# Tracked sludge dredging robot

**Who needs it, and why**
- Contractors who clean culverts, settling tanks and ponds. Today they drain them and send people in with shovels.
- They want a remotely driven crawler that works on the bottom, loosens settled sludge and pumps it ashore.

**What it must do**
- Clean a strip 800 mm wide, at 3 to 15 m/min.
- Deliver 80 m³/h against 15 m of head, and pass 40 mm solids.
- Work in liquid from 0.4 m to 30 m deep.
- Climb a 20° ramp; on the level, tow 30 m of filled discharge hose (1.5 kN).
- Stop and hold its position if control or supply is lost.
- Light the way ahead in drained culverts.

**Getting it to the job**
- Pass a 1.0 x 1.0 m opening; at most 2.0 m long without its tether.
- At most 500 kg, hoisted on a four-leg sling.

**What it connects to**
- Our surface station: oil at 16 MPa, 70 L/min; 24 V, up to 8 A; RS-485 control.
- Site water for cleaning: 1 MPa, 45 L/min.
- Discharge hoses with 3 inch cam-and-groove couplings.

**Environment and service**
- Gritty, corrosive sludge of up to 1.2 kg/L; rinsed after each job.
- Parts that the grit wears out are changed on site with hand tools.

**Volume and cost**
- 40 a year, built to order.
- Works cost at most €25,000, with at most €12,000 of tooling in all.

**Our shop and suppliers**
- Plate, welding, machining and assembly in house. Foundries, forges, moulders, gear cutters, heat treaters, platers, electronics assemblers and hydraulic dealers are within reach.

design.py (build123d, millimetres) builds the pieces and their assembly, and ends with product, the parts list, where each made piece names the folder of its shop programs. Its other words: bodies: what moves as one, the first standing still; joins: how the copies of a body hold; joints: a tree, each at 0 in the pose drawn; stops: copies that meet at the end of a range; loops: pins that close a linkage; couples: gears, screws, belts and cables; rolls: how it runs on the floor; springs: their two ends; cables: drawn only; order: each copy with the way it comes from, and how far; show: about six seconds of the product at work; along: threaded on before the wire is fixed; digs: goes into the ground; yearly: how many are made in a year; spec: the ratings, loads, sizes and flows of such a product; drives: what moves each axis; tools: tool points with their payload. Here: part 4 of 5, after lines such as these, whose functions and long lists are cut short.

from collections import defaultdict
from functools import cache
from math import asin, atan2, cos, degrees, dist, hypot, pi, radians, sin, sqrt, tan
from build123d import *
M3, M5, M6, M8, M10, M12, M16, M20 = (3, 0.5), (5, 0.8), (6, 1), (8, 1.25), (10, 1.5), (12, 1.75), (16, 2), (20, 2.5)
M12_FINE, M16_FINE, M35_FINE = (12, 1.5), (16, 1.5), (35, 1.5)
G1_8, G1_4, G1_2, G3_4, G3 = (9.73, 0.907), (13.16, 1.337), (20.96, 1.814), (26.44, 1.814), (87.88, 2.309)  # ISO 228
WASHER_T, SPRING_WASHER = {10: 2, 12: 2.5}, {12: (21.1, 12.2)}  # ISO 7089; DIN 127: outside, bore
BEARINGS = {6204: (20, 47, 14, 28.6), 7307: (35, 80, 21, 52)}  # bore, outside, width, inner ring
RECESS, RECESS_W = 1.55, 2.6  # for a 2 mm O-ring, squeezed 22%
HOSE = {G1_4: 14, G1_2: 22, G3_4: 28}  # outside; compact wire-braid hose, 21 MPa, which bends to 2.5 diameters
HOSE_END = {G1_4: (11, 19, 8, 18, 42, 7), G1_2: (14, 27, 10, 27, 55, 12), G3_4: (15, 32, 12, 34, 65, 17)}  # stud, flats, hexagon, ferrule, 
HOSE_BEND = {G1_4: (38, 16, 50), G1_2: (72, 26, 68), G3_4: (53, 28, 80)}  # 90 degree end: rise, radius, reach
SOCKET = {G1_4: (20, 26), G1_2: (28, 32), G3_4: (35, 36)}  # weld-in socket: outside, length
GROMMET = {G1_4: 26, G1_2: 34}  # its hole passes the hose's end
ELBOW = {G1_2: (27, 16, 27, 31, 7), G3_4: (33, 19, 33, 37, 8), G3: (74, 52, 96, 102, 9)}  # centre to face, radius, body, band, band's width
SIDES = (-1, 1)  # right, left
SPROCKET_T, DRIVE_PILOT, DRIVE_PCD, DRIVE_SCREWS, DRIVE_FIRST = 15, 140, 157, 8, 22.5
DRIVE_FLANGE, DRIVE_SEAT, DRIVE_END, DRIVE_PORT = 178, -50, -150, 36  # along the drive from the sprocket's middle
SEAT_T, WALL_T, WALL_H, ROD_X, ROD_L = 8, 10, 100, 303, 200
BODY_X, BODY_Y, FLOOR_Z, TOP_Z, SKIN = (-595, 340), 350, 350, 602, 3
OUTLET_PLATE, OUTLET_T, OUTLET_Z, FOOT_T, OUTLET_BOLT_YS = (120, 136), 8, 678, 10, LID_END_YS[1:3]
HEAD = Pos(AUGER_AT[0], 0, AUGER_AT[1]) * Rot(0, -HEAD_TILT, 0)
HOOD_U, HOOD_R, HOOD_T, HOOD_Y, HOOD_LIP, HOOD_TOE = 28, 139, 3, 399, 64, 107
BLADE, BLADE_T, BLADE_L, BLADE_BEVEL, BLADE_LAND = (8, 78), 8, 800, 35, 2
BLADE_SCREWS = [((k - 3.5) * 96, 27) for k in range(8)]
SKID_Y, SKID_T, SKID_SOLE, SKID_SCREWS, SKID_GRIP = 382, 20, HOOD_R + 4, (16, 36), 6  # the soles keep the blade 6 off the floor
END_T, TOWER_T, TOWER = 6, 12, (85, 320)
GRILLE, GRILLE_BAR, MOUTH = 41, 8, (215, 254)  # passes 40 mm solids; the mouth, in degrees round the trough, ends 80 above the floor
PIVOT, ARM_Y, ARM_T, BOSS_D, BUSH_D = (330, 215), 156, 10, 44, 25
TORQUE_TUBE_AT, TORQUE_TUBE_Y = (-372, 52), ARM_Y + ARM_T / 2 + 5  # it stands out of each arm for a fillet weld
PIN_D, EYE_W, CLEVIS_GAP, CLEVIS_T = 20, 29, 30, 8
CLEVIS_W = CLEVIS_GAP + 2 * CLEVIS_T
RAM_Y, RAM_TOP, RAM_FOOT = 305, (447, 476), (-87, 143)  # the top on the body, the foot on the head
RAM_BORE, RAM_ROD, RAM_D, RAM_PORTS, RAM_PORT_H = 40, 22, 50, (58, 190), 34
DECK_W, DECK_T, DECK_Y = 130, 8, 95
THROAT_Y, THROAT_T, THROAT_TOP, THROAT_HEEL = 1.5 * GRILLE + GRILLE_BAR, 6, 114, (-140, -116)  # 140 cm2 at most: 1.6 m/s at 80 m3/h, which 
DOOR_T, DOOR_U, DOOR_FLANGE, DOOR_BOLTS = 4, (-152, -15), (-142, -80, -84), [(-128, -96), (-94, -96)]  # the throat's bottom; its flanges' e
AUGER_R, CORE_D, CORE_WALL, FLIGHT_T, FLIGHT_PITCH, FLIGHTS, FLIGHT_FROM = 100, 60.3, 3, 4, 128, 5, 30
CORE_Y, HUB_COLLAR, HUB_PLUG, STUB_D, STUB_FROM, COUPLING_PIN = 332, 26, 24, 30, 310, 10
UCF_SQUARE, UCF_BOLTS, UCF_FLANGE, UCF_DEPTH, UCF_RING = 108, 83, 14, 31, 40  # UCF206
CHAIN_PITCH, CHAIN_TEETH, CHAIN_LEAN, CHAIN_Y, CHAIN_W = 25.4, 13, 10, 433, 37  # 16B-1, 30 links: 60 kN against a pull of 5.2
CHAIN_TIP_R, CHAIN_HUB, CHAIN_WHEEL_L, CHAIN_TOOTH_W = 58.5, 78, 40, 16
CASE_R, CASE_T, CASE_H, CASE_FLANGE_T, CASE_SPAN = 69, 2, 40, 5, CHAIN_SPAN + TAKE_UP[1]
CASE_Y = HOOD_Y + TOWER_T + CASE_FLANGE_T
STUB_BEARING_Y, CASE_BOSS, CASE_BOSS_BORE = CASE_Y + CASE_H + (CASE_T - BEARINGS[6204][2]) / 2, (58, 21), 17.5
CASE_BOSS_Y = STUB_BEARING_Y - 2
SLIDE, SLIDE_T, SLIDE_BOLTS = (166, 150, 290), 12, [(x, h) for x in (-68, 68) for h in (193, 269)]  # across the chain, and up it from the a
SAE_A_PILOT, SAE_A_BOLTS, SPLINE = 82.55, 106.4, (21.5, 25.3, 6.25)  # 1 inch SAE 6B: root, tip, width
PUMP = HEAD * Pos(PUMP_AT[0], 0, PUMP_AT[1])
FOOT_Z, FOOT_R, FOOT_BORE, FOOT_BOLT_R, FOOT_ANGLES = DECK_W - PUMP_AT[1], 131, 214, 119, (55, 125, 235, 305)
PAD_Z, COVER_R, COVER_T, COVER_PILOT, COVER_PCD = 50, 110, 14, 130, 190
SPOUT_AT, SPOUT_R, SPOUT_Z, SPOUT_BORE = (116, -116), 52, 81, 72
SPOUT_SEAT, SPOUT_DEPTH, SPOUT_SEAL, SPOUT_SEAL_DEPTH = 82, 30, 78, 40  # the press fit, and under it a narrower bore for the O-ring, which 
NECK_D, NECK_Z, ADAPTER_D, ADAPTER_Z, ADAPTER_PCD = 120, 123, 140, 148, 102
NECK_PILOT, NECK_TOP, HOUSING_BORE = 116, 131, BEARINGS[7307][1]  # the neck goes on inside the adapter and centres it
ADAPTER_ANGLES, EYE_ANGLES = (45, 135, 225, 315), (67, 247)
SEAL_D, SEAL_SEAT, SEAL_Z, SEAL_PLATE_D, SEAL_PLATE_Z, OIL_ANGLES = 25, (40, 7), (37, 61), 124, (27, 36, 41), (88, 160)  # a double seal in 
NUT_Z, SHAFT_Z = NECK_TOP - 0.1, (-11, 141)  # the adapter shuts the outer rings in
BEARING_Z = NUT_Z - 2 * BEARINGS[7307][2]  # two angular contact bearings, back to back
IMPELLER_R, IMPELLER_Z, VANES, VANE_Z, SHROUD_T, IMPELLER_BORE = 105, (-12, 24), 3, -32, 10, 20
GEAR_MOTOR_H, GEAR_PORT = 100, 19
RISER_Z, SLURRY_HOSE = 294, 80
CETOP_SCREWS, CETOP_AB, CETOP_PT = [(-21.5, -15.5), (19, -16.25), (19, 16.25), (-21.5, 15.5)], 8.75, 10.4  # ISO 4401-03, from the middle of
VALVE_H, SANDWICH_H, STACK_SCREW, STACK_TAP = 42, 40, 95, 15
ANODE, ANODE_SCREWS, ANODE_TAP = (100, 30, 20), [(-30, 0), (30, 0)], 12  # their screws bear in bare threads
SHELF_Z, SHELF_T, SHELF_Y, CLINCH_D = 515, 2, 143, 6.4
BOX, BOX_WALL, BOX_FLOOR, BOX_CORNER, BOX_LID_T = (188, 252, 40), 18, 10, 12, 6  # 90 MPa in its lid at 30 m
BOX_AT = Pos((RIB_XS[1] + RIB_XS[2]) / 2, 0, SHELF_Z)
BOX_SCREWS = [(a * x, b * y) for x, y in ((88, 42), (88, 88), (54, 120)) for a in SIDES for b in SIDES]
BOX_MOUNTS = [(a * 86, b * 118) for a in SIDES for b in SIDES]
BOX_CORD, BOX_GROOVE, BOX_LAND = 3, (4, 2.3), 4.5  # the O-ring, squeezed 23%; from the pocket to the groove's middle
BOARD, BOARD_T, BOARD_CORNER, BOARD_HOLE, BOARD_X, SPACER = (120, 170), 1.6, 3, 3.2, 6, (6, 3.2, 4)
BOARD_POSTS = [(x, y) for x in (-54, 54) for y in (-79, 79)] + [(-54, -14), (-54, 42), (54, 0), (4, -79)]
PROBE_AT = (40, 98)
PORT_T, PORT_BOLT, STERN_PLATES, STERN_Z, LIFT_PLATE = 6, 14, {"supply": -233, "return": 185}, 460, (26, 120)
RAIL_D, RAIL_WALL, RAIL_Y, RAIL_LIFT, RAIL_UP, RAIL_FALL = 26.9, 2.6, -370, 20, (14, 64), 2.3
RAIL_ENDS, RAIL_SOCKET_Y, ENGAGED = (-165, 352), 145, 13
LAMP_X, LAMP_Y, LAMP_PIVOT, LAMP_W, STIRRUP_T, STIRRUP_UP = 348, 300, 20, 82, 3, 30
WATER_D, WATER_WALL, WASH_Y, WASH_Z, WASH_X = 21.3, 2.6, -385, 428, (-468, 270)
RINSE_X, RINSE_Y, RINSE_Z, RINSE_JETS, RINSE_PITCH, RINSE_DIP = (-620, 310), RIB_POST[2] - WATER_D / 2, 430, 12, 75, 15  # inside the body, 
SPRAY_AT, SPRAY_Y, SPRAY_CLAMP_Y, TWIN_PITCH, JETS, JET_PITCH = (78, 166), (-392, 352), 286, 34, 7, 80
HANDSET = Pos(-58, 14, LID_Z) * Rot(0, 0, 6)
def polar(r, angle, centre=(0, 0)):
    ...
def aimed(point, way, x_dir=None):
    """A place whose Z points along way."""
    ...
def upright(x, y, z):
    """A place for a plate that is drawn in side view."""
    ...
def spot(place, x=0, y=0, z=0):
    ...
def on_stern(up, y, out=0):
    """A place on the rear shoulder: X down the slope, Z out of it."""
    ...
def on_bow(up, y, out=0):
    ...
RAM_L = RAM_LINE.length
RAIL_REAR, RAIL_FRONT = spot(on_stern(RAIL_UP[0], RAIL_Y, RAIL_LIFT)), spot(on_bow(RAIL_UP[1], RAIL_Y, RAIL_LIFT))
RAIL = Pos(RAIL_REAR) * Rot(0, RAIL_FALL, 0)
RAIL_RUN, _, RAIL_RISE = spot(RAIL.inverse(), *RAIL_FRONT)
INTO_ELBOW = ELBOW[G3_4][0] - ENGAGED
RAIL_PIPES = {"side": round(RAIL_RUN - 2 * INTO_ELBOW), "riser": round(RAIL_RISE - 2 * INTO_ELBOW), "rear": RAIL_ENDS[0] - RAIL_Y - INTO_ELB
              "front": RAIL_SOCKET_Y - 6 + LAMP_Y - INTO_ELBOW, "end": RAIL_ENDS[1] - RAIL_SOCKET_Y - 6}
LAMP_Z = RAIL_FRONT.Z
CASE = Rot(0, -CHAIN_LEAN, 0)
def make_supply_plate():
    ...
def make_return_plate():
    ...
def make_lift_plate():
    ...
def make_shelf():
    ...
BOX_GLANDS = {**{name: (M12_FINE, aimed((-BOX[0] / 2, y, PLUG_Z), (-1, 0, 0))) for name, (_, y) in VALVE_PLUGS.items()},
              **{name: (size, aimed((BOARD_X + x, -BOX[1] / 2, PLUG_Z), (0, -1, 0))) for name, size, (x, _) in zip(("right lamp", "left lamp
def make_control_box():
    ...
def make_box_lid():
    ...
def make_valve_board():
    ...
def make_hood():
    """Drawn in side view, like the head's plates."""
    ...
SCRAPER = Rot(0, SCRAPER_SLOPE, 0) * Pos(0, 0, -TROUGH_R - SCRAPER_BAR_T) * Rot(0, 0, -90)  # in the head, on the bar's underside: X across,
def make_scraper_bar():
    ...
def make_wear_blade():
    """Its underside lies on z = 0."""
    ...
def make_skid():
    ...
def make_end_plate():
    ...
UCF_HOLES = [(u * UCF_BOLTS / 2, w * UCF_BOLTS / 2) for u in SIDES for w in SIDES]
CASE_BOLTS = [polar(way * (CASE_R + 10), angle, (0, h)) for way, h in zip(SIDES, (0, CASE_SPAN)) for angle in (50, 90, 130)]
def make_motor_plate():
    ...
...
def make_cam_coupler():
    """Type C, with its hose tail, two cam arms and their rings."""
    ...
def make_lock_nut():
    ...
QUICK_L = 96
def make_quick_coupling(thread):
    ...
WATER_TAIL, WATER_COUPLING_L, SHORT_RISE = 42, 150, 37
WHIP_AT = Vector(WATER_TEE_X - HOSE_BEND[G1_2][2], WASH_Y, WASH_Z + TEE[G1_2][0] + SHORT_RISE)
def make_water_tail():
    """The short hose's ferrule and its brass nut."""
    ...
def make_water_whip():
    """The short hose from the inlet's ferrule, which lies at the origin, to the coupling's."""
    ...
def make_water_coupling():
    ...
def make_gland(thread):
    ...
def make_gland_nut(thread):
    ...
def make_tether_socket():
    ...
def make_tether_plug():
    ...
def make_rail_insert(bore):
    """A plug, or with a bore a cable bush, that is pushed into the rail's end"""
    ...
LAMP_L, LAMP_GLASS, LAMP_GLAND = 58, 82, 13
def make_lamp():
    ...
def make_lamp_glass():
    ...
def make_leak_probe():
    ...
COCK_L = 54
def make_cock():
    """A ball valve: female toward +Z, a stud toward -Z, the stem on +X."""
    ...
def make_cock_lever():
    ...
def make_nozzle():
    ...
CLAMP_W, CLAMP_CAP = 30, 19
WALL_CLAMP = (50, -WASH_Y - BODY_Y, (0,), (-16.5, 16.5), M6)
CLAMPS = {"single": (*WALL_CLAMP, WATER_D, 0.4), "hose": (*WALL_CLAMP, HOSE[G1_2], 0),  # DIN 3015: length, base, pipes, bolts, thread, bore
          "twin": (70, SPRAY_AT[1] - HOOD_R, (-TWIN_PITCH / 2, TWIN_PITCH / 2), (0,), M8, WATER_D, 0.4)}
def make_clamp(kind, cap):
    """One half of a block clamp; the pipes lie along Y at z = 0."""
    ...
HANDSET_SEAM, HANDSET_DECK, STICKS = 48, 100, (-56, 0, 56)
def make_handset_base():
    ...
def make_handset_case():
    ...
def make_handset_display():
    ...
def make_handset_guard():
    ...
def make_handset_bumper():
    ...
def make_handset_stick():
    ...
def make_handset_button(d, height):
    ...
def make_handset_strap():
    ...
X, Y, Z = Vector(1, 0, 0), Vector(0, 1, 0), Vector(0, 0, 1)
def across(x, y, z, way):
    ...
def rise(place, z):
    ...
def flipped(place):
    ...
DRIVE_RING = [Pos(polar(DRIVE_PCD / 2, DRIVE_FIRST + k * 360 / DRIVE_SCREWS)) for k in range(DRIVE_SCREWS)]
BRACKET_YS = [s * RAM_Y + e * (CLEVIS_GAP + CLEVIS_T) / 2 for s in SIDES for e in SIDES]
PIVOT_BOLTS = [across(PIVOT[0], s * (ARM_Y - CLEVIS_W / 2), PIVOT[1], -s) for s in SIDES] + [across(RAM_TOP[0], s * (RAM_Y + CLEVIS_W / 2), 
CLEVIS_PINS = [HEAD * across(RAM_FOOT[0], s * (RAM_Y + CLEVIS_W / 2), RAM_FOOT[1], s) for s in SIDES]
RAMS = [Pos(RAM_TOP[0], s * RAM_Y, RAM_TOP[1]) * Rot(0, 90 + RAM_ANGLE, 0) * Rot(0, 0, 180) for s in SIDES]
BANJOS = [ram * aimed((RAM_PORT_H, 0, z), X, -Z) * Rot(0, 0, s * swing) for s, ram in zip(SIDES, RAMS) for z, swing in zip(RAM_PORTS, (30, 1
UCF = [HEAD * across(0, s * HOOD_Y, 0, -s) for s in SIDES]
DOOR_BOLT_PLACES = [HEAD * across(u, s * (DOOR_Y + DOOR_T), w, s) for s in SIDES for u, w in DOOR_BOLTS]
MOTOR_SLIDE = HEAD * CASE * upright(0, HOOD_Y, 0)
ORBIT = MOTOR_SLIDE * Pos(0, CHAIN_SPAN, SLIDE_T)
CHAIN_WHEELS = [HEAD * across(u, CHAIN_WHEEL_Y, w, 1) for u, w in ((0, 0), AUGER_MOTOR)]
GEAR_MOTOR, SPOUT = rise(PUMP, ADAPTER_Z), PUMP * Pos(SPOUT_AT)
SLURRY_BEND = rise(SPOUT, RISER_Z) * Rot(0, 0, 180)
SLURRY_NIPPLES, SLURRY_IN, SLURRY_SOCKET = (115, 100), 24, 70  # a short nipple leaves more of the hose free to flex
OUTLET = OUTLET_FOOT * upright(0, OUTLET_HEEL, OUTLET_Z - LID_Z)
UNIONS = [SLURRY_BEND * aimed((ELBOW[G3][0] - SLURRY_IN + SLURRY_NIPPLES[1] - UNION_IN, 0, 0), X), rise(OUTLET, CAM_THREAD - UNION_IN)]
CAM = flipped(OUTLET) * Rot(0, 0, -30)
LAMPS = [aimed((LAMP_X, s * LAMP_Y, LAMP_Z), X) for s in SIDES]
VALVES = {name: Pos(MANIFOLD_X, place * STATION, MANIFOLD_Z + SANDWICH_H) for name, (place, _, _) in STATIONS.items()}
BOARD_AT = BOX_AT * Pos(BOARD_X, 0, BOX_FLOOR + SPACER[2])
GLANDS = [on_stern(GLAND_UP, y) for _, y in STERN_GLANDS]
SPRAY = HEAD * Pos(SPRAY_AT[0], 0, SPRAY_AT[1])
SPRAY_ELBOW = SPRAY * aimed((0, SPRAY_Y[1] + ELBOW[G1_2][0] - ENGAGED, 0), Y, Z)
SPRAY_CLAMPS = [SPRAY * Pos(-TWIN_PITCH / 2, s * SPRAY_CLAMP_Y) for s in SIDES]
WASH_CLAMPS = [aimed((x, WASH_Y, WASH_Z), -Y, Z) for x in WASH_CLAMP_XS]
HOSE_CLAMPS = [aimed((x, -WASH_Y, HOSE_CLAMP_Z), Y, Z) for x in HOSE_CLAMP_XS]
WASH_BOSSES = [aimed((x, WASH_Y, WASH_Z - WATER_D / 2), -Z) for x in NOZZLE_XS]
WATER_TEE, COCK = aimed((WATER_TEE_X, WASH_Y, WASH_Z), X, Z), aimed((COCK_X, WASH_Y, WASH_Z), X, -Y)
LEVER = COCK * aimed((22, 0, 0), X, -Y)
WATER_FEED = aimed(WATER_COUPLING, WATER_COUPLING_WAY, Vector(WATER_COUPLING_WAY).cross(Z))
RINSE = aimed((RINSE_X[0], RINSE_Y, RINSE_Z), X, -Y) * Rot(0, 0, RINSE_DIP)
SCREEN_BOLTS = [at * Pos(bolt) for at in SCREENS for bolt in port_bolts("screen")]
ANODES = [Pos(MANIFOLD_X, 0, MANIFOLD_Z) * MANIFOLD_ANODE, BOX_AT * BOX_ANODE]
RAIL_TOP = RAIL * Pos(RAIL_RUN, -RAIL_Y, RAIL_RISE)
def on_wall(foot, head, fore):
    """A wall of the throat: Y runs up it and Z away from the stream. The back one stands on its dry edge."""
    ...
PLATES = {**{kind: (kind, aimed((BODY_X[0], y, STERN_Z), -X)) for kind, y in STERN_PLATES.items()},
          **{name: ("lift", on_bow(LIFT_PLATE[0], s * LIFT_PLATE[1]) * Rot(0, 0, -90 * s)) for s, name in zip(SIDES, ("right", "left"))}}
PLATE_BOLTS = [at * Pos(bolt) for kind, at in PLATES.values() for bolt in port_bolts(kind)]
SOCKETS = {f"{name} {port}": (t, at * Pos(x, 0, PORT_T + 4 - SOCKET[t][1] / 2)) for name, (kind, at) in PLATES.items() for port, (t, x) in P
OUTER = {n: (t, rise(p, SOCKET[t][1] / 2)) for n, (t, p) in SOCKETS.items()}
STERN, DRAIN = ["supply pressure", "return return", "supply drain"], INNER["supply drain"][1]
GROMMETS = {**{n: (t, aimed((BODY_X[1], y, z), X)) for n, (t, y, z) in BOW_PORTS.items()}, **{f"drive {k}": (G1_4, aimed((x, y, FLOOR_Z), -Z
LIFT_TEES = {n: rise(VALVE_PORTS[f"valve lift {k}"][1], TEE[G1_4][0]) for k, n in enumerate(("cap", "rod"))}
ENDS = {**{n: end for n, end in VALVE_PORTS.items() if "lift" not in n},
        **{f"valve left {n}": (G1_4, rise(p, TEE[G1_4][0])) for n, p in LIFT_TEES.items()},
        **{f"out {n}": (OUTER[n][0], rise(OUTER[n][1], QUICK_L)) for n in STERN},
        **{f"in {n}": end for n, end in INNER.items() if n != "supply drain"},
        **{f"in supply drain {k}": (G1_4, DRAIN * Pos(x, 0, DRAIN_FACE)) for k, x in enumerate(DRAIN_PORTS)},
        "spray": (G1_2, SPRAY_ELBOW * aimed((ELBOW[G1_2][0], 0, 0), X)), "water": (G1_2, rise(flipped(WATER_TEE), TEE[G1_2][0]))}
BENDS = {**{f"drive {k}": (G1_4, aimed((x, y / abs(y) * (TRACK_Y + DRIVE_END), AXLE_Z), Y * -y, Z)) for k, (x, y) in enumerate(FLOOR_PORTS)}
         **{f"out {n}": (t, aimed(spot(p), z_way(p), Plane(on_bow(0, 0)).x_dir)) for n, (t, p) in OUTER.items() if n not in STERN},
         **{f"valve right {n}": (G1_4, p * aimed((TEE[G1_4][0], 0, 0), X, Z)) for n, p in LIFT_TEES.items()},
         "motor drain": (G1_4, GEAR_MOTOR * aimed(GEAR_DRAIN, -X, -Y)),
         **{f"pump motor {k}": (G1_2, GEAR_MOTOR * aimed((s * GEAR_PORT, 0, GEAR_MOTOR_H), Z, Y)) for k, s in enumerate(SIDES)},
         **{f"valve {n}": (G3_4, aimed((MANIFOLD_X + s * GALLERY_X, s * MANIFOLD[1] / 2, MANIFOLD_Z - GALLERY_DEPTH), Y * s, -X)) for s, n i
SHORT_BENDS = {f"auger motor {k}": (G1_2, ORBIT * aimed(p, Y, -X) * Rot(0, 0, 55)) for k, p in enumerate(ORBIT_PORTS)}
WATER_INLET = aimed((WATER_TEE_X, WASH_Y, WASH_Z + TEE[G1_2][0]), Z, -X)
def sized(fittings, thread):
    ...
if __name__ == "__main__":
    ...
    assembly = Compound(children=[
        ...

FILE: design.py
        VALVES["auger"] * make_valve(2),  # Auger valve-1
        VALVES["pump"] * make_valve(1),  # Pump valve-1
        *[rise(VALVES[n], -SANDWICH_H) * make_sandwich() for n in ("right track", "left track")],  # Travel compensator
        rise(VALVES["lift"], -SANDWICH_H) * make_sandwich(),  # Lift lock-1
        rise(VALVES["pump"], -SANDWICH_H) * make_sandwich(),  # Pump regulator-1
        rise(VALVES["auger"], -SANDWICH_H) * make_sandwich(),  # Auger relief-1
        *[at * Pos(x, y, VALVE_H) * make_cap_screw(5, STACK_SCREW) for at in VALVES.values() for x, y in CETOP_SCREWS],  # Stack screw
        BOX_AT * make_shelf(),  # Shelf-1
        *[flipped(BOX_AT * Pos(x, y, -SHELF_T)) * make_clinch_nut() for x, y in BOX_MOUNTS],  # Clinch nut
        BOX_AT * make_control_box(),  # Control box-1
        *[BOX_AT * Pos(x, y, BOX[2]) * make_cap_screw(5, 45) for x, y in BOX_MOUNTS],  # Box screw
        rise(BOX_AT, BOX[2] - BOX_GROOVE[1] / 2) * make_box_ring(),  # Box ring-1
        rise(BOX_AT, BOX[2]) * make_box_lid(),  # Box lid-1
        *[BOX_AT * Pos(x, y, BOX[2] + BOX_LID_T) * make_cap_screw(5, 16) for x, y in BOX_SCREWS],  # Box lid screw
        *[BOX_AT * at * make_gland(M12_FINE) for at in sized(BOX_GLANDS, M12_FINE)],  # Box gland
        BOX_AT * BOX_GLANDS["tether"][1] * make_gland(M16_FINE),  # Tether gland-1
        *[BOARD_AT * Pos(x, y, -SPACER[2]) * make_ring(*SPACER) for x, y in BOARD_POSTS],  # Board spacer
        BOARD_AT * make_valve_board(),  # Valve board-1
        *[BOARD_AT * Pos(x, y, BOARD_T) * make_board_screw() for x, y in BOARD_POSTS],  # Board screw
        BOX_AT * Pos(*PROBE_AT, BOX_FLOOR) * make_leak_probe(),  # Leak probe-1
        *[at * make_anode() for at in ANODES],  # Anode
        *[at * Pos(x, y, ANODE[2]) * make_cap_screw(6, 30) for at in ANODES for x, y in ANODE_SCREWS],  # Anode screw
        GLANDS[0] * make_tether_socket(),  # Tether socket-1
        GLANDS[0] * make_tether_plug(),  # Tether plug-1
        *[at * make_gland(M12_FINE) for at in GLANDS[1:]],  # Lamp gland
        rise(flipped(GLANDS[0]), SKIN) * make_gland_nut(M16_FINE),  # Tether gland nut-1
        *[rise(flipped(at), SKIN) * make_gland_nut(M12_FINE) for at in GLANDS[1:]],  # Lamp gland nut
        # oil fittings
        PLATES["supply"][1] * make_supply_plate(),  # Supply plate-1
        PLATES["return"][1] * make_return_plate(),  # Return plate-1
        *[at * make_lift_plate() for at in sized(PLATES, "lift")],  # Lift plate
        *[rise(at, PORT_T) * make_flange_bolt(8, 20) for at in PLATE_BOLTS],  # Plate bolt
        *[rise(flipped(at), SKIN) * make_weld_nut() for at in PLATE_BOLTS + SCREEN_BOLTS],  # Weld nut
        *[at * make_grommet(G1_4) for at in sized(GROMMETS, G1_4)],  # Small grommet
        *[at * make_grommet(G1_2) for at in sized(GROMMETS, G1_2)],  # Medium grommet
        *[at * make_socket(G1_4) for at in sized(SOCKETS, G1_4)],  # Small socket
        *[at * make_socket(G1_2) for at in sized(SOCKETS, G1_2)],  # Medium socket
        *[at * make_socket(G3_4) for at in sized(SOCKETS, G3_4)],  # Large socket
        *[at * make_hose_end(G1_4) for at in sized(ENDS, G1_4)],  # Small hose end
        *[at * make_hose_end(G1_2) for at in sized(ENDS, G1_2)],  # Medium hose end
        *[at * make_hose_end(G3_4) for at in sized(ENDS, G3_4)],  # Large hose end
        *[at * make_hose_bend(G1_4, HOSE_BEND[G1_4][0]) for at in sized(BENDS, G1_4)],  # Small hose bend
        *[at * make_hose_bend(G1_2, HOSE_BEND[G1_2][0]) for at in sized(BENDS, G1_2)],  # Medium hose bend
        *[at * make_hose_bend(G3_4, HOSE_BEND[G3_4][0]) for at in sized(BENDS, G3_4)],  # Large hose bend
        *[at * make_hose_bend(G1_2, SHORT_RISE) for at in sized(SHORT_BENDS, G1_2)],  # Medium short bend
        *[at * make_tee(G1_4, True) for at in LIFT_TEES.values()],  # Lift tee
        DRAIN * make_drain_block(),  # Drain block-1
        *[OUTER[n][1] * make_quick_coupling(G3_4) for n in STERN[:2]],  # Oil coupling
        OUTER[STERN[2]][1] * make_quick_coupling(G1_2),  # Drain coupling-1
        *[at * make_banjo() for at in BANJOS],  # Banjo
        # head lift
        *[ram * make_ram_barrel() for ram in RAMS],  # Cylinder barrel
        *[rise(ram, RAM_L) * make_ram_rod() for ram in RAMS],  # Cylinder rod
        *[at * make_pivot_bolt() for at in PIVOT_BOLTS],  # Pivot bolt
        *[rise(flipped(at), CLEVIS_W) * make_nut(16, True) for at in PIVOT_BOLTS],  # Pivot nut
        *[at * make_clevis_pin() for at in CLEVIS_PINS],  # Clevis pin
        *[rise(flipped(at), CLEVIS_W + 0.25) * make_ring(23, CLIP_GROOVE[0], 1.2) for at in CLEVIS_PINS],  # Circlip
        # head
        HEAD * upright(0, 0, 0) * make_hood(),  # Hood-1
        HEAD * upright(0, -HOOD_Y, 0) * make_end_plate(),  # End plate-1
        HEAD * upright(0, HOOD_Y + TOWER_T, 0) * make_motor_plate(),  # Motor plate-1
        *[HEAD * upright(RAM_FOOT[0], y, RAM_FOOT[1]) * make_hood_lug() for y in BRACKET_YS],  # Hood lug
        *[HEAD * upright(0, s * ARM_Y, 0) * make_arm() for s in SIDES],  # Arm
        HEAD * upright(TORQUE_TUBE_AT[0], 0, TORQUE_TUBE_AT[1]) * make_torque_tube(),  # Torque tube-1
        *[upright(PIVOT[0], s * ARM_Y + EYE_W / 2, PIVOT[1]) * make_arm_boss() for s in SIDES],  # Arm boss

        *[upright(PIVOT[0], s * ARM_Y + EYE_W / 2, PIVOT[1]) * make_pivot_bush() for s in SIDES],  # Pivot bush
        rise(PUMP, FOOT_Z) * make_pump_deck(),  # Pump deck-1
        *[HEAD * upright(0, s * (THROAT_Y + THROAT_T / 2), 0) * make_throat_side() for s in SIDES],  # Throat side
        on_wall(*THROAT_BACK, -1) * make_throat_floor(),  # Throat floor-1
        on_wall(*THROAT_FRONT, 1) * make_throat_roof(),  # Throat roof-1
        HEAD * Pos(0, 0, THROAT_HEEL[1] - DOOR_T) * make_throat_door(),  # Throat door-1
        *[HEAD * upright(0, s * (GRILLE + GRILLE_BAR) / 2, 0) * make_grille_bar() for s in SIDES],  # Grille bar
        *[at * make_hex_bolt(6, 10) for at in DOOR_BOLT_PLACES],  # Door bolt
        HEAD * SCRAPER * make_scraper_bar(),  # Scraper bar-1
        rise(HEAD * SCRAPER, -BLADE_T) * make_wear_blade(),  # Wear blade-1
        *[flipped(HEAD * SCRAPER * Pos(x, y, -BLADE_T)) * make_countersunk_screw(8, 16) for x, y in BLADE_SCREWS],  # Blade screw
        *[HEAD * SCRAPER * aimed((s * SKID_Y, 0, 0), X) * make_skid() for s in SIDES],  # Skid
        *[flipped(HEAD * SCRAPER * Pos(s * SKID_Y, y, -SKID_GRIP)) * make_cap_screw(8, 16) for s in SIDES for y in SKID_SCREWS],  # Skid screw
        # auger
        HEAD * across(0, 0, 0, 1) * make_auger_tube(),  # Auger tube-1
        *[HEAD * across(0, s * CORE_Y, 0, s) * make_auger_hub() for s in SIDES],  # Auger hub
        *[HEAD * across(0, -FLIGHT_FROM - k * FLIGHT_PITCH / 2, 0, -1) * Rot(0, 0, 90 + 180 * k) * make_right_flight() for k in range(FLIGHTS)],  # Right flight
        *[HEAD * across(0, FLIGHT_FROM + k * FLIGHT_PITCH / 2, 0, 1) * Rot(0, 0, 90 + 180 * k) * make_left_flight() for k in range(FLIGHTS)],  # Left flight
        HEAD * across(0, 0, 0, -1) * make_idle_stub(),  # Idle stub-1
        HEAD * across(0, 0, 0, 1) * make_drive_stub(),  # Drive stub-1
        *[HEAD * aimed((-30, s * (CORE_Y + HUB_COLLAR / 2), 0), X) * make_ring(COUPLING_PIN, 6, 60) for s in SIDES],  # Coupling pin
        *[at * make_bearing_flange() for at in UCF],  # Auger bearing housing
        *[at * make_bearing_insert() for at in UCF],  # Auger bearing insert
        *[at * aimed((STUB_D / 2 + 6, 0, UCF_RING - 4.5), X) * make_set_screw(6, 6) for at in UCF],  # Insert screw
        *[flipped(UCF[0]) * Pos(u, w, END_T) * make_ring(20, 10.5, WASHER_T[10]) for u, w in UCF_HOLES],  # Bearing washer
        *[flipped(UCF[0]) * Pos(u, w, END_T + WASHER_T[10]) * make_hex_bolt(10, 35) for u, w in UCF_HOLES],  # Right bearing bolt
        *[UCF[0] * Pos(u, w, UCF_FLANGE) * make_nut(10, True) for u, w in UCF_HOLES],  # Bearing nut
        *[UCF[1] * Pos(u, w, UCF_FLANGE) * make_flange_bolt(10, 25) for u, w in UCF_HOLES],  # Left bearing bolt
        MOTOR_SLIDE * make_motor_slide(),  # Motor slide-1
        *[MOTOR_SLIDE * Pos(x, h, SLIDE_T) * make_ring(24, 13, 2.5) for x, h in SLIDE_BOLTS],  # Slide washer
        *[MOTOR_SLIDE * Pos(x, h, SLIDE_T + 2.5) * make_hex_bolt(12, 25) for x, h in SLIDE_BOLTS],  # Slide bolt
        ORBIT * make_auger_motor(),  # Auger motor-1
        ORBIT * Rot(0, 0, -CHAIN_LEAN) * make_auger_motor_shaft(),  # Auger motor shaft-1
        *[ORBIT * Pos(s * SAE_A_BOLTS / 2, 0, ORBIT_FLANGE) * make_ring(24, 13, 2.5) for s in SIDES],  # Auger motor washer
        *[ORBIT * Pos(s * SAE_A_BOLTS / 2, 0, ORBIT_FLANGE + 2.5) * make_cap_screw(12, 30) for s in SIDES],  # Auger motor bolt
        CHAIN_WHEELS[0] * make_chain_wheel(),  # Chain wheel-1
        CHAIN_WHEELS[1] * make_motor_wheel(),  # Motor wheel-1
        *[at * aimed(way * (d / 2 + 20) + Z * SET_SCREW_Z, way) * make_set_screw(8, 20) for at, way, d in zip(CHAIN_WHEELS, (Y, X), (STUB_D, SPLINE[1]))],  # Chain wheel screw
        *[HEAD * aimed((s * (STUB_D / 2 - STUB_KEYSEAT), STUB_KEY_Z, 0), X * s, Y) * make_key(*STUB_KEY) for s in SIDES],  # Stub key
        HEAD * CASE * upright(0, CHAIN_Y, 0) * make_chain(),  # Chain-1
        HEAD * CASE * upright(0, CASE_Y, 0) * make_case_flange(),  # Case flange-1
        *[HEAD * CASE * upright(0, CASE_Y + CASE_H, k * CASE_SPAN) * Rot(0, 0, 180 * k) * make_case_band() for k in (0, 1)],  # Case band
        HEAD * CASE * upright(0, CASE_Y + CASE_H + CASE_T, 0) * make_case_lid(),  # Case lid-1
        HEAD * across(0, CASE_BOSS_Y, 0, 1) * make_case_boss(),  # Case boss-1
        HEAD * across(0, STUB_BEARING_Y, 0, 1) * make_inner_ring(6204),  # Stub bearing inner-1
        HEAD * across(0, STUB_BEARING_Y, 0, 1) * make_outer_ring(6204),  # Stub bearing outer-1
        *[HEAD * CASE * across(x, CASE_Y, h, 1) * make_flange_bolt(8, 16) for x, h in CASE_BOLTS],  # Case bolt
        # pump
        PUMP * make_volute(),  # Volute-1
        PUMP * make_bearing_housing(),  # Bearing housing-1
        PUMP * make_motor_adapter(),  # Motor adapter-1
        PUMP * make_pump_shaft(),  # Pump shaft-1
        PUMP * make_impeller(),  # Impeller-1
        rise(PUMP, FOOT_Z) * make_wear_plate(),  # Wear plate-1
        rise(PUMP, FOOT_Z + WEAR_RING_Z) * make_o_ring(FOOT_BORE - 2 * O_DEPTH, FOOT_BORE, O_CORD),  # Wear plate ring-1
        *[rise(PUMP, BEARING_Z + k * BEARINGS[7307][2]) * make_inner_ring(7307) for k in (0, 1)],  # Pump bearing inner
        *[rise(PUMP, BEARING_Z + k * BEARINGS[7307][2]) * make_outer_ring(7307) for k in (0, 1)],  # Pump bearing outer
        rise(PUMP, NUT_Z) * make_shaft_nut(),  # Shaft nut-1
        *[rise(PUMP, z) * make_ring(SEAL_SEAT[0] + 0.8, SEAL_D + 1, SEAL_SEAT[1]) for z in (SEAL_Z[0] - SEAL_SEAT[1], SEAL_Z[1])],  # Seal seat
        rise(PUMP, SEAL_Z[0]) * make_ring(38, SEAL_D - 0.6, SEAL_Z[1] - SEAL_Z[0]),  # Seal head-1
        PUMP * make_seal_plate(),  # Seal plate-1
        *[flipped(PUMP * Pos(*polar(ADAPTER_PCD / 2, a), SEAL_PLATE_Z[0])) * make_countersunk_screw(6, 20) for a in ADAPTER_ANGLES],  # Seal plate screw
        rise(PUMP, HOUSING_FROM + RECESS_W / 2) * make_o_ring(HOUSING_BORE - 0.05, PILOT_RECESS, 2),  # Seal plate ring-1
        *[PUMP * at * make_set_screw(8, 8) for at in OIL_HOLES],  # Oil plug
        rise(PUMP, O_RING_Z) * make_o_ring(COVER_PILOT - 2 * O_DEPTH, COVER_PILOT, O_CORD),  # Cover ring-1
        rise(PUMP, NECK_TOP - RECESS / 2) * make_o_ring(HOUSING_BORE, FACE_RECESS, 2),  # Adapter ring-1
        rise(PUMP, ADAPTER_Z - RECESS_W / 2) * make_o_ring(SAE_A_PILOT, SAE_A_PILOT + 2 * RECESS, 2),  # Motor ring-1
        PUMP * aimed((IMPELLER_BORE / 2 - SHAFT_KEYSEAT, 0, SHAFT_KEY_Z), X, Z) * make_key(*SHAFT_KEY),  # Impeller key-1
        flipped(rise(PUMP, IMPELLER_Z[0])) * make_ring(28, 9, 3),  # Impeller washer-1
        flipped(rise(PUMP, IMPELLER_Z[0] - 3)) * make_flange_bolt(8, 20),  # Impeller bolt-1
        *[PUMP * Pos(*polar(COVER_PCD / 2, a), COVER_Z - SCREW_SINK[1]) * make_cap_screw(8, 16) for a in COVER_ANGLES],  # Cover screw
        *[PUMP * Pos(*polar(COVER_PCD / 2, a), COVER_Z) * make_eye_bolt() for a in EYE_ANGLES],  # Eye bolt
        *[PUMP * Pos(*polar(ADAPTER_PCD / 2, a), ADAPTER_Z - ADAPTER_SINK[1]) * make_cap_screw(8, 25) for a in ADAPTER_ANGLES],  # Adapter screw
        GEAR_MOTOR * make_pump_motor(),  # Pump motor-1
        GEAR_MOTOR * make_pump_motor_shaft(),  # Pump motor shaft-1
        *[GEAR_MOTOR * Pos(0, s * SAE_A_BOLTS / 2, GEAR_FLANGE) * make_cap_screw(10, 25) for s in SIDES],  # Pump motor screw
        *[flipped(PUMP * Pos(*polar(FOOT_BOLT_R, a), FOOT_Z - DECK_T)) * make_flange_bolt(10, 20) for a in FOOT_ANGLES],  # Pump bolt
        *[flipped(PUMP * Pos(x, y, FOOT_Z - DECK_T)) * make_flange_bolt(8, 20) for x, y in WEAR_SCREWS],  # Wear plate bolt
        # slurry line
        rise(SPOUT, SPOUT_Z) * make_outlet_spigot(),  # Outlet spigot-1
        rise(SPOUT, SPOUT_Z + SPIGOT_RING_Z) * make_o_ring(SPOUT_SEAL - 2 * RECESS, SPOUT_SEAL, 2),  # Spigot ring-1
        *[rise(SPOUT, SPOUT_Z) * at * make_dog_screw() for at in SPIGOT_SCREWS],  # Spigot screw
        rise(SPOUT, SPOUT_Z + 2) * make_coupling(G3, SLURRY_SOCKET),  # Riser socket-1
        rise(SPOUT, RISER_Z - ELBOW[G3][0] + SLURRY_IN - SLURRY_NIPPLES[0]) * make_nipple(G3, SLURRY_NIPPLES[0], 4),  # Riser-1
        SLURRY_BEND * make_elbow(G3),  # Slurry elbow-1
        SLURRY_BEND * aimed((ELBOW[G3][0] - SLURRY_IN, 0, 0), X) * make_nipple(G3, SLURRY_NIPPLES[1], 4),  # Slurry nipple-1
        *[at * make_union() for at in UNIONS],  # Hose union
        CAM * make_cam_adapter(),  # Cam adapter-1
        CAM * make_cam_coupler(),  # Cam coupler-1
        rise(OUTLET, OUTLET_T) * make_lock_nut(),  # Outlet nut-1
        # conduit rail and lamps
        RAIL * aimed((RAIL_RUN / 2 - RAIL_PIPES["side"] / 2, 0, 0), X) * make_side_rail(),  # Side rail-1
        RAIL * across(0, INTO_ELBOW, 0, 1) * make_rear_rail(),  # Rear rail-1
        RAIL_TOP * across(0, -LAMP_Y + INTO_ELBOW, 0, 1) * make_front_rail(),  # Front rail-1
        RAIL_TOP * across(0, RAIL_ENDS[1] - RAIL_PIPES["end"], 0, 1) * make_end_rail(),  # End rail-1
        *[at * make_elbow(G3_4) for at in (RAIL * aimed((0, 0, 0), -Y, X), RAIL * aimed((RAIL_RUN, 0, 0), X, Z), RAIL * aimed((RAIL_RUN, 0, RAIL_RISE), Z, Y))],  # Rail elbow
        RAIL * Pos(RAIL_RUN, 0, RAIL_RISE / 2 - RAIL_PIPES["riser"] / 2) * make_nipple(G3_4, RAIL_PIPES["riser"], RAIL_WALL),  # Rail riser-1
        RAIL * across(RAIL_RUN, INTO_ELBOW, RAIL_RISE, 1) * make_nipple(G3_4, -RAIL_Y - LAMP_Y - 2 * INTO_ELBOW, RAIL_WALL),  # Close nipple-1
        across(RAIL_FRONT.X, -LAMP_Y, LAMP_Z, 1) * make_tee(G3_4),  # Rail tee-1
        RAIL_TOP * across(0, RAIL_SOCKET_Y - 19, 0, 1) * make_coupling(G3_4, 38),  # Rail socket-1
        RAIL * across(0, INTO_ELBOW + RAIL_PIPES["rear"], 0, 1) * make_rail_insert(15),  # Rail bush-1
        RAIL_TOP * across(0, RAIL_ENDS[1], 0, 1) * make_rail_insert(0),  # Rail plug-1
        RAIL_TOP * aimed((RAIL_D / 2 - 5.5, RAIL_ENDS[1] - RAIL_PIPES["end"] + LAMP_HOLE[0], 0), X) * make_ring(LAMP_HOLE[1] - 0.1, 11, 8),  # Rail grommet-1
        *[at * upright(0, 0, 0) * make_rail_stay() for at in (on_stern(RAIL_UP[0], -200), on_bow(RAIL_UP[1], -190), on_bow(RAIL_UP[1], 220))],  # Rail stay
        *[on_bow(STIRRUP_UP, s * LAMP_Y) * make_lamp_stirrup() for s in SIDES],  # Lamp stirrup
        *[at * make_lamp() for at in LAMPS],  # Lamp
        *[rise(at, LAMP_L - 8) * make_lamp_glass() for at in LAMPS],  # Lamp glass
        *[at * aimed((e * (LAMP_W / 2 + STIRRUP_T), 0, LAMP_PIVOT), X * e) * make_hex_bolt(6, 12) for at in LAMPS for e in SIDES],  # Lamp bolt
        # flushing water
        aimed((WASH_X[0], WASH_Y, WASH_Z), X, -Z) * make_wash_pipe(),  # Wash pipe-1
        SPRAY * across(0, SPRAY_Y[1], 0, -1) * Rot(0, 0, -40) * make_spray_bar(),  # Spray bar-1
        RINSE * make_rinse_pipe(),  # Rinse pipe-1
        flipped(RINSE) * make_rinse_coupling(),  # Rinse coupling-1
        *[at * make_pipe_cap() for at in (aimed((WASH_X[1], WASH_Y, WASH_Z), X), SPRAY * across(0, SPRAY_Y[0], 0, -1), rise(RINSE, RINSE_X[1] - RINSE_X[0]))],  # Pipe cap
        *[at * make_nozzle_boss() for at in WASH_BOSSES],  # Nozzle boss
        *[rise(at, BOSS_L) * make_nozzle() for at in WASH_BOSSES],  # Nozzle
        COCK * make_cock(),  # Ball valve-1
        LEVER * make_cock_lever(),  # Valve lever-1
        WATER_TEE * make_tee(G1_2),  # Water tee-1
        WATER_INLET * make_hose_bend(G1_2, SHORT_RISE),  # Water inlet-1
        Pos(WHIP_AT) * make_water_whip(),  # Water whip-1
        WATER_FEED * make_water_tail(),  # Water tail-1
        WATER_FEED * make_water_coupling(),  # Water coupling-1
        SPRAY_ELBOW * make_elbow(G1_2),  # Spray elbow-1
        *[at * make_clamp("single", False) for at in WASH_CLAMPS],  # Wash clamp base
        *[at * make_clamp("single", True) for at in WASH_CLAMPS],  # Wash clamp cap
        *[at * Pos(x, 0, CLAMP_CAP) * make_hex_bolt(6, 30) for at in WASH_CLAMPS + HOSE_CLAMPS for x in WALL_CLAMP[3]],  # Clamp bolt
        *[at * make_clamp("hose", False) for at in HOSE_CLAMPS],  # Hose clamp base
        *[at * make_clamp("hose", True) for at in HOSE_CLAMPS],  # Hose clamp cap
        *[at * make_clamp("twin", False) for at in SPRAY_CLAMPS],  # Twin clamp base
        *[at * make_clamp("twin", True) for at in SPRAY_CLAMPS],  # Twin clamp cap
        *[rise(at, CLAMP_CAP) * make_hex_bolt(8, 35) for at in SPRAY_CLAMPS],  # Twin clamp bolt
        HANDSET * make_handset_base(),  # Handset base-1
        HANDSET * make_handset_case(),  # Handset case-1
        HANDSET * make_handset_guard(),  # Handset guard-1
        HANDSET * make_handset_display(),  # Handset display-1
        *[HANDSET * Rot(0, 0, a) * Pos(128, 0, HANDSET_DECK + 29) * make_handset_bumper() for a in (0, 180)],  # Handset bumper
        *[HANDSET * Pos(x, 4, HANDSET_DECK) * make_handset_stick() for x in STICKS],  # Handset stick
        *[HANDSET * Pos(x, -40, HANDSET_DECK) * make_handset_button(15, 7) for x in range(-48, 49, 24)],  # Handset button
        HANDSET * aimed((120.6, -30, HANDSET_DECK - 32), X) * make_handset_button(30, 20),  # Handset stop-1
        HANDSET * make_handset_strap(),  # Handset strap-1
    ])


# ================================================================ the product
def each(name, last, first=1):
    return [f"{name}-{k}" for k in range(first, last + 1)]


def share(name, per, k):
    """The k-th lot (from 1) of that many copies."""
    return each(name, per * k, per * (k - 1) + 1)


def made(name, material="stainless steel 304", finish="stainless steel", **more):
    return {name: {"folder": name.lower().replace(" ", "_"), "material": material, "finish": finish, **more}}


def bought(name, what, grams=None, finish="stainless steel", material="stainless steel 304", threads=(), **more):
    return {name: {"bought": what, "finish": finish, "material": material, **({"grams": grams} if grams else {}), **({"threads": list(threads)} if threads else {}), **more}}


def thread_of(male, size, place, length):
    """A thread that runs from place down its Z."""
    return {"male": male, "d": size[0], "pitch": size[1], "from": spot(place), "to": spot(place, z=-length)}


def male(size, length, place=Pos()):
    return thread_of(True, size, place, length)


def female(size, length, place=Pos()):
    return thread_of(False, size, place, length)


def both_ends(kind, size, low, high, length):
    return [kind(size, length, Pos(0, 0, high)), kind(size, length, flipped(Pos(0, 0, low)))]


def flange_bolt(name, size, length):
    return bought(name, f"DIN 6921 flange bolt M{size[0]}x{length}, A2-70", threads=[male(size, length)])


def elbow(name, what, size, depth, grams):
    face = ELBOW[size][0]
    return bought(name, what, grams, threads=[female(size, depth, aimed((0, 0, -face), -Z)), female(size, depth, aimed((face, 0, 0), X))])


def tee(name, what, size, depth, grams, stud_end=False, **more):
    face = TEE[size][0]
    lower = male(size, HOSE_END[size][0], Pos(0, 0, -face)) if stud_end else female(size, depth, aimed((0, 0, -face), -Z))
    return bought(name, what, grams, threads=[female(size, depth, Pos(0, 0, face)), lower, female(size, depth, aimed((face, 0, 0), X))], **more)


def nipple(name, what, size, length, depth, grams):
    return bought(name, what, grams, threads=both_ends(male, size, 0, length, depth))


BLUE, RED, OXIDE, BLACK, GREY, BRASS = "#35507a paint", "#d5202c paint", "#b4452f paint", "#232323 paint", "#4b4d50 paint", "brass"
STEEL, IRON, PLASTIC = "steel C45", "cast iron", "ABS"
HUB_DRIVE = "hydraulic track motor 9.5 cm3, 16 MPa, geared 25.3:1 in its hub, with counterbalance valve, spring-applied brake and case drain"
CYLINDER, ADJUSTER = "hydraulic cylinder 40/22 x 120, 16 MPa", "grease track adjuster 30 x 76, with fill and bleed valve"
ORBITAL, GEAR = "orbital hydraulic motor 160 cm3, 16 MPa, SAE A, 1 inch 6B spline, high-pressure shaft seal", "hydraulic gear motor 22.5 cm3, 16 MPa, SAE A, 3/4 inch 6B spline"
SEAL = "double mechanical seal 25 mm for an oil bath, carbide faces in rubber cups and bellows"
WHIP = "whip hose 1/2 inch with a 90 degree swivel stud G1/2 and a quick coupling"
COILS, TETHER = "potted IP68, 24 V 0.8 A", "wet-mate connector, 4 poles, 10 A, with locking sleeve"
RADIO, CAM_LOCK, LIGHT = "radio remote control handset", "cam and groove coupling 3 inch, types F and C", "underwater LED lamp 24 V 18 W, IP68"
SIZE_NAMES = {G1_4: ("Small", "G1/4", 70), G1_2: ("Medium", "G1/2", 170), G3_4: ("Large", "G3/4", 290)}
PLAIN = ["Cross member", "Chassis side", "Right beam side", "Left beam side", "Beam end", "Beam brace", "Drive plate", "Drive gusset", "Tension wall", "Guide bar", "Pivot lug", "Roller axle", "Idler axle",
         "Fork cheek", "Fork back", "Spring seat", "Spring guide", "Floor", "Sill", "Right flank", "Left flank", "Bow wall", "Stern wall", "Supply plate", "Return plate", "Lift plate", "Rib", "Tether eye",
         "Top frame", "Lid", "Lug foot", "Lifting lug", "Outlet foot", "Outlet bracket", "Cylinder bracket", "Manifold bar", "Shelf", "Pivot bolt", "Clevis pin", "Hood", "End plate", "Motor plate", "Motor slide",
         "Hood lug", "Arm", "Arm boss", "Pump deck", "Throat side", "Throat floor", "Auger tube", "Auger hub", "Right flight", "Left flight", "Idle stub", "Case flange", "Case band", "Case lid",
         "Motor adapter", "Seal plate", "Outlet spigot", "Rear rail", "Front rail", "End rail", "Rail stay", "Lamp stirrup", "Wash pipe", "Spray bar", "Pipe cap", "Nozzle boss",
         "Scraper bar", "Throat roof", "Throat door", "Grille bar", "Case boss", "Screen frame", "Rinse pipe", "Lid land"]
STANDARD = {"Sprocket screw": "ISO4762 M10x30", "Hub screw": "ISO4762 M10x25", "Idler screw": "ISO10642 M10x30", "Tension rod": f"ROD M20x{ROD_L}", "Tension nut": "ISO4032 M20",
            "Spring nut": "ISO7040 M20", "Manifold screw": "ISO4762 M8x100", "Stack screw": f"ISO4762 M5x{STACK_SCREW}", "Box screw": "ISO4762 M5x45", "Box lid screw": "ISO4762 M5x16",
            "Board screw": "ISO7045 M3x10", "Pivot nut": "ISO7040 M16", "Insert screw": "ISO4026 M6x6", "Bearing nut": "ISO7040 M10", "Auger motor washer": "ISO7089 M12", "Slide washer": "ISO7089 M12",
            "Slide bolt": "ISO4017 M12x25", "Auger motor bolt": "ISO4762 M12x30", "Chain wheel screw": "ISO4026 M8x20", "Cover screw": "ISO4762 M8x16", "Adapter screw": "ISO4762 M8x25",
            "Seal plate screw": "ISO10642 M6x20", "Oil plug": "ISO4026 M8x8", "Pump motor screw": "ISO4762 M10x25", "Lamp bolt": "ISO4017 M6x12", "Clamp bolt": "ISO4017 M6x30", "Twin clamp bolt": "ISO4017 M8x35",
            "Wheel bearing inner": "BEARING 6204", "Wheel bearing outer": "BEARING 6204", "Stub bearing inner": "BEARING 6204", "Stub bearing outer": "BEARING 6204",
            "Door bolt": "ISO4017 M6x10", "Blade screw": "ISO10642 M8x16", "Skid screw": "ISO4762 M8x16", "Anode screw": "ISO4762 M6x30",
            "Roller bolt": "ISO4017 M12x30", "Roller washer": "ISO7089 M12", "Right bearing bolt": "ISO4017 M10x35", "Bearing washer": "ISO7089 M10"}

PIECES = [  # screws without a locking nut are set with threadlocker; pipe threads and oil plugs with sealant; studs seat on bonded washers; wheel hubs are packed full of grease
    *[made(name) for name in PLAIN],
    *[{name: {"bought": what, "finish": "stainless steel"}} for name, what in STANDARD.items()],
    made("Side rail", threads=both_ends(male, G3_4, 0, RAIL_PIPES["side"], ENGAGED)),
    made("Sprocket", "wear steel 450 HB", BLACK), made("Roller", STEEL, BLACK), made("Idler", IRON, BLACK), made("Recoil spring", "spring steel", BLACK),
    *[made(name, "aluminium 6061-T6", "aluminium") for name in ("Manifold", "Control box", "Box lid")], made("Valve board", "FR4", "green plastic"), made("Seal sleeve", "stainless steel 420"),
    made("Pivot bush", "phosphor bronze", "bronze"), *[made(name, "wear steel 450 HB", GREY) for name in ("Wear plate", "Wear blade", "Skid")],
    made("Pump shaft", "stainless steel 420"), made("Drive stub", "stainless steel 420"),  # bar that is sold quenched and tempered
    made("Volute", "ductile iron", RED), made("Bearing housing", IRON, RED), made("Impeller", "alloy steel 42CrMo4", RED), made("Torque tube"),
    bought("Roller spring washer", "DIN 127 spring washer M12", material="stainless spring steel 301"),
    flange_bolt("Body bolt", M10, 16), flange_bolt("Lid bolt", M8, 16), flange_bolt("Lug bolt", M8, 30), flange_bolt("Left bearing bolt", M10, 25),
    flange_bolt("Case bolt", M8, 16), flange_bolt("Impeller bolt", M8, 20), flange_bolt("Pump bolt", M10, 20), flange_bolt("Wear plate bolt", M8, 20), flange_bolt("Plate bolt", M8, 20),
    bought("Clinch nut", "CLINCH M5", material="hardened stainless steel A286"),  # type SP, which is harder than the 304 shelf
    bought("Weld nut", "DIN 928 square weld nut M8", threads=[female(M8, 6.5, Pos(0, 0, 6.5))]),
    flange_bolt("Screen bolt", M8, 20), bought("Screen mesh", "woven wire mesh, 0.25 mm openings, cut to size", 25), bought("Anode", "bolt-on zinc anode 100 x 30 x 20", None, "zinc", "zinc"),
    bought("Rinse coupling", "water quick plug G1/2 with check valve", 90, threads=[female(G1_2, ENGAGED + 1, flipped(Pos(0, 0, -ENGAGED)))]),
    bought("Track", "rubber track 180 x 72 x 37", 21000, "#4a4947 rubber", "rubber NR"),
    bought("Hub motor", HUB_DRIVE, 8800, OXIDE, IRON, [female(M10, 15, flipped(rise(at, DRIVE_SEAT))) for at in DRIVE_RING] + [female(G1_4, 14, aimed((k * DRIVE_PORT, 0, DRIVE_END), -Z)) for k in (-1, 0, 1)]),
    bought("Hub drum", HUB_DRIVE, 6000, OXIDE, IRON, [female(M10, 16.5, rise(at, -SPROCKET_T / 2)) for at in DRIVE_RING]),
    bought("Wheel seal", "radial shaft seal 28 x 47 x 7, triple lip, for 0.5 MPa", 18, "black rubber", "rubber NBR"),
    bought("Adjuster barrel", ADJUSTER, 950, BLACK, STEEL, [male(M20, ADJUSTER_STUD)]), bought("Adjuster ram", ADJUSTER, 730, "chrome", STEEL, [female(M20, RAM_TAP)]),
    bought("Travel valve", f"proportional valve 4WRA6 W, 4.4 L/min, two coils {COILS}", 1900, BLUE, IRON),
    bought("Lift valve", f"solenoid valve 4WE6 J, 0.8 mm throttle in P, two coils {COILS}", 1900, BLUE, IRON),
    bought("Auger valve", f"solenoid valve 4WE6 J, two coils {COILS}", 1900, BLUE, IRON),
    bought("Pump valve", f"solenoid valve 4WE6 JB, at rest P shut and A, B open to T, one coil {COILS}", 1450, BLUE, IRON),
    *[bought(name, f"sandwich valve NG6: {what}", 1200, GREY, IRON) for name, what in (
        ("Travel compensator", "pressure compensator in P, with shuttle"), ("Lift lock", "double counterbalance, 20 MPa"),
        ("Pump regulator", "pressure-compensated flow regulator in P, 50 L/min"), ("Auger relief", "flow regulator in P, 11.2 L/min, and crossover reliefs, 12.5 MPa"))],
    *[bought(f"{word} gland nut", f"gland lock nut M{size[0]} x 1.5", threads=[female(size, 3.5, Pos(0, 0, 3.5))]) for word, size in (("Tether", M16_FINE), ("Lamp", M12_FINE))],
    bought("Leak probe", "self-adhesive water leak probe 5 V", 20, "black plastic", PLASTIC), bought("Board spacer", "spacer 6 x 3.2 x 4", None, BRASS, "brass C360"),
    *[bought(f"{word} gland", f"cable gland M{size[0]} x 1.5, IP68, 1 MPa", grams, threads=[male(size, 8)]) for word, size, grams in (("Tether", M16_FINE, 40), ("Lamp", M12_FINE, 20), ("Box", M12_FINE, 20))],
    bought("Tether socket", TETHER, 70, threads=[male(M16_FINE, 12)]), bought("Tether plug", TETHER, 110),
    *[bought(f"{SIZE_NAMES[size][0]} grommet", f"split rubber grommet {HOSE[size]} x {GROMMET[size]} x {SKIN}", None, "black rubber", "rubber NBR") for size in GROMMET],
    *[piece for size, (word, name, grams) in SIZE_NAMES.items() for piece in (
        bought(f"{word} socket", f"weld socket {name}, 20 MPa", threads=both_ends(female, size, -SOCKET[size][1] / 2, SOCKET[size][1] / 2, HOSE_END[size][0] + 1)),
        bought(f"{word} hose end", f"crimp hose end with swivel stud {name}", grams, threads=[male(size, HOSE_END[size][0])]),
        bought(f"{word} hose bend", f"crimp hose end 90 degrees with swivel stud {name}", grams + 40, threads=[male(size, HOSE_END[size][0])]))],
    bought("Medium short bend", "short crimp hose end 90 degrees with swivel stud G1/2", 190, threads=[male(G1_2, HOSE_END[G1_2][0])]),
    bought("Gallery plug", "DIN 908 screw plug G1/2 with seal", threads=[male(G1_2, HOSE_END[G1_2][0])]), tee("Lift tee", "swivel run tee G1/4", G1_4, 12, 90, True),
    bought("Drain block", "distributor with swivel stud G1/2 and three ports G1/4", 400, threads=[male(G1_2, HOSE_END[G1_2][0]), *[female(G1_4, 12, Pos(x, 0, DRAIN_FACE)) for x in DRAIN_PORTS]]),
    *[bought(name, f"quick coupling ISO 7241 {SIZE_NAMES[size][1]}", grams, threads=[male(size, HOSE_END[size][0]), female(size, HOSE_END[size][0] + 1, Pos(0, 0, QUICK_L))]) for name, size, grams in (("Oil coupling", G3_4, 650), ("Drain coupling", G1_2, 380))],
    bought("Banjo", "banjo hose end with bolt G1/4", 110, BRASS, STEEL, [male(G1_4, HOSE_END[G1_4][0])]),
    bought("Cylinder barrel", CYLINDER, 2100, GREY, STEEL, [female(G1_4, 12, aimed((RAM_PORT_H, 0, z), X)) for z in RAM_PORTS]), bought("Cylinder rod", CYLINDER, 1100, "chrome", STEEL),
    bought("Circlip", "spiral retaining ring 20 x 1.2 for a DIN 471 groove", material="stainless spring steel 301", flexible=True), bought("Coupling pin", "ISO 8752 spring pin 10 x 60", 22, material="stainless spring steel 301"),
    bought("Auger bearing housing", "flange bearing SUCF206, triple lip", 800), bought("Auger bearing insert", "flange bearing SUCF206, triple lip", 300, threads=[female(M6, 7, aimed((22, 0, UCF_RING - 4.5), X))]),
    bought("Auger motor", ORBITAL, 7000, "silver paint", IRON, [female(G1_2, 16, aimed(p, Y)) for p in ORBIT_PORTS]), bought("Auger motor shaft", ORBITAL, None, "steel", STEEL),
    *[bought(name, f"chain sprocket 16B-1, 13 hardened teeth, {bore}", 1700, "steel", STEEL, [female(M8, 20, aimed(way * CHAIN_HUB / 2 + Z * SET_SCREW_Z, way))])
      for name, bore, way in (("Chain wheel", "bore 30 with two keyways", Y), ("Motor wheel", "1 inch 6B spline", X))],
    bought("Chain", "roller chain 16B-1, 30 links", 2050, "blackened steel", STEEL), bought("Stub key", "DIN 6885 key 8 x 7 x 45", None, "steel", STEEL), bought("Impeller key", "DIN 6885 key 6 x 6 x 25"),
    *[bought(f"Pump bearing {name}", "angular contact bearing 7307-B-2RS, for pairing with light preload", grams, material="bearing steel 100Cr6") for name, grams in (("inner", 160), ("outer", 290))],
    bought("Shaft nut", "self-locking shaft nut M35 x 1.5", None, "steel", STEEL, [female(M35_FINE, SHAFT_NUT[1], Pos(0, 0, SHAFT_NUT[1]))]),
    *[bought(f"{name} ring", f"O-ring {size}", None, "black rubber", "rubber NBR") for name, size in (
        ("Axle", "16.5 x 2"), ("Adapter", "81 x 2"), ("Seal plate", "79 x 2"), ("Motor", "82 x 2"), ("Spigot", "74 x 2"), ("Wear plate", "205 x 3.5"), ("Box", "233 x 3"))],
    bought("Lid seal", "self-adhesive EPDM strip 8 x 2.5, 50 Shore A", None, "black rubber", "rubber EPDM"),
    bought("Seal seat", SEAL, 30, "black rubber", "rubber FKM"), bought("Seal head", SEAL, 70, "black rubber", "rubber FKM"),
    bought("Cover ring", "O-ring 122 x 3.5", 5, "black rubber", "rubber FKM"), bought("Impeller washer", "DIN 440 washer M8"), bought("Eye bolt", "DIN 580 eye bolt M8", threads=[male(M8, 11)]),
    bought("Spigot screw", "ISO 4028 dog-point set screw M8x12", threads=[male(M8, 8, Pos(0, 0, 8))]),
    bought("Pump motor", GEAR, 4200, "#8e9092 paint", IRON, [female(G1_2, 16, Pos(s * GEAR_PORT, 0, GEAR_MOTOR_H)) for s in SIDES] + [female(G1_4, 13, aimed(GEAR_DRAIN, -X))]),
    bought("Pump motor shaft", GEAR, None, "steel", STEEL),
    bought("Riser socket", "threaded socket G3", 900, threads=both_ends(female, G3, 0, SLURRY_SOCKET, 28)), elbow("Slurry elbow", "threaded elbow G3", G3, 25, 1500),
    nipple("Riser", "barrel nipple G3 x 115", G3, SLURRY_NIPPLES[0], 26, 950), nipple("Slurry nipple", "barrel nipple G3 x 100", G3, SLURRY_NIPPLES[1], 26, 820),
    bought("Hose union", "union G3 on a braided hose DN65 with a convoluted rubber lining, bending radius 200", 1100, threads=[female(G3, UNION_IN, flipped(Pos()))]),
    bought("Cam adapter", CAM_LOCK, 1300, threads=[male(G3, CAM_THREAD)]), bought("Cam coupler", CAM_LOCK, 1900), bought("Outlet nut", "back nut G3", 280, threads=[female(G3, LOCK_NUT, Pos(0, 0, LOCK_NUT))]),
    elbow("Rail elbow", "threaded elbow G3/4", G3_4, 14, 130), tee("Rail tee", "threaded tee G3/4", G3_4, 15, 180),
    nipple("Rail riser", "barrel nipple G3/4 x 50", G3_4, RAIL_PIPES["riser"], 14, 70), nipple("Close nipple", "close nipple G3/4", G3_4, -RAIL_Y - LAMP_Y - 2 * INTO_ELBOW, 14, 40),
    bought("Rail socket", "threaded socket G3/4", 90, threads=both_ends(female, G3_4, 0, 38, 15)),
    bought("Rail bush", "push-in cable bush for 3/4 inch pipe", 4, "black rubber", "rubber EPDM"), bought("Rail plug", "push-in plug for 3/4 inch pipe", 6, "black rubber", "rubber EPDM"),
    bought("Rail grommet", "rubber cable sleeve 14 x 8", 1, "black rubber", "rubber EPDM"),
    bought("Lamp", LIGHT, 900, threads=[female(M6, 12, aimed((s * LAMP_W / 2, 0, LAMP_PIVOT), X * s)) for s in SIDES]), bought("Lamp glass", LIGHT, 80, "clear", "glass"),
    bought("Nozzle", "flat fan nozzle G1/8", 15, threads=[male(G1_8, 7)]),
    bought("Ball valve", "ball valve G1/2", 190, BRASS, "brass CW617N", [female(G1_2, 14, Pos(0, 0, COCK_L / 2)), male(G1_2, 14, Pos(0, 0, -COCK_L / 2 - 11))]), bought("Valve lever", "ball valve G1/2", 20, "#2c5aa8 plastic"),
    tee("Water tee", "threaded tee G1/2", G1_2, 15, 130, finish=BRASS, material="brass CW617N"), elbow("Spray elbow", "threaded elbow G1/2", G1_2, 14, 90),
    bought("Water inlet", WHIP, 170, BRASS, "brass CW617N", [male(G1_2, HOSE_END[G1_2][0])]), bought("Water whip", WHIP, 50, "black rubber", "rubber EPDM"),
    bought("Water tail", WHIP, 90, BRASS, "brass CW617N"), bought("Water coupling", WHIP, 380),
    *[piece for word, kind, norm in (("Wash", "single", "DIN 3015-1 21.3"), ("Hose", "hose", "DIN 3015-1 22"), ("Twin", "twin", "DIN 3015-3 21.3")) for piece in (
        bought(f"{word} clamp base", f"pipe clamp {norm}, lower half on its weld plate", 110, threads=[female(CLAMPS[kind][4], 24, Pos(x, 0, -CLAMPS[kind][-1])) for x in CLAMPS[kind][3]]),
        bought(f"{word} clamp cap", f"pipe clamp {norm}, upper half with cover plate", 70))],
    *[bought(f"Handset {name}", RADIO, grams, finish, PLASTIC) for name, grams, finish in (
        ("base", 700, "#1d2022 plastic"), ("case", 700, "#3f5a2e plastic"), ("guard", 250, "#2a2c2f plastic"), ("display", 30, "#c9ced0 plastic"),
        ("bumper", 20, "#d9484a plastic"), ("stick", 40, "#1d2022 plastic"), ("button", 4, "#8c8c86 plastic"), ("stop", 15, "#e8342c plastic"))],
    bought("Handset strap", "shoulder strap", 120, "#38393a fabric", "fabric"),
]

# ---------------------------------------------------------------- what moves as one
UNITS = list(enumerate(zip(SIDES, ("right", "left")), 1))
WHEEL_NAMES = [f"{side} roller {k}" for side in ("right", "left") for k in (1, 2, 3)] + ["right idler", "left idler"]


def end_copies(fittings, kind, *starts):
    """The copies of the hose ends whose names begin so."""
    return [f"{word} {kind}-{k}" for size, (word, _, _) in SIZE_NAMES.items() for k, name in enumerate([n for n, (t, _) in fittings.items() if t == size], 1) if name.startswith(starts)]


FITTINGS = {"hose end": ENDS, "hose bend": BENDS, "short bend": SHORT_BENDS}


def hose_ends(*starts):
    return [copy for kind, fittings in FITTINGS.items() for copy in end_copies(fittings, kind, *starts)]


HEAD_FRAME = ["Hood-1", "End plate-1", "Motor plate-1", *each("Hood lug", 4), *each("Arm", 2), *each("Arm boss", 2), "Pump deck-1", *each("Throat side", 2), "Throat floor-1", "Throat roof-1",
              "Scraper bar-1", "Torque tube-1", *each("Twin clamp base", 2)]
WEAR_PIECES = ["Wear blade-1", *each("Blade screw", len(BLADE_SCREWS)), *each("Skid", 2), *each("Skid screw", 4), "Throat door-1", *each("Grille bar", 2), *each("Door bolt", 4)]
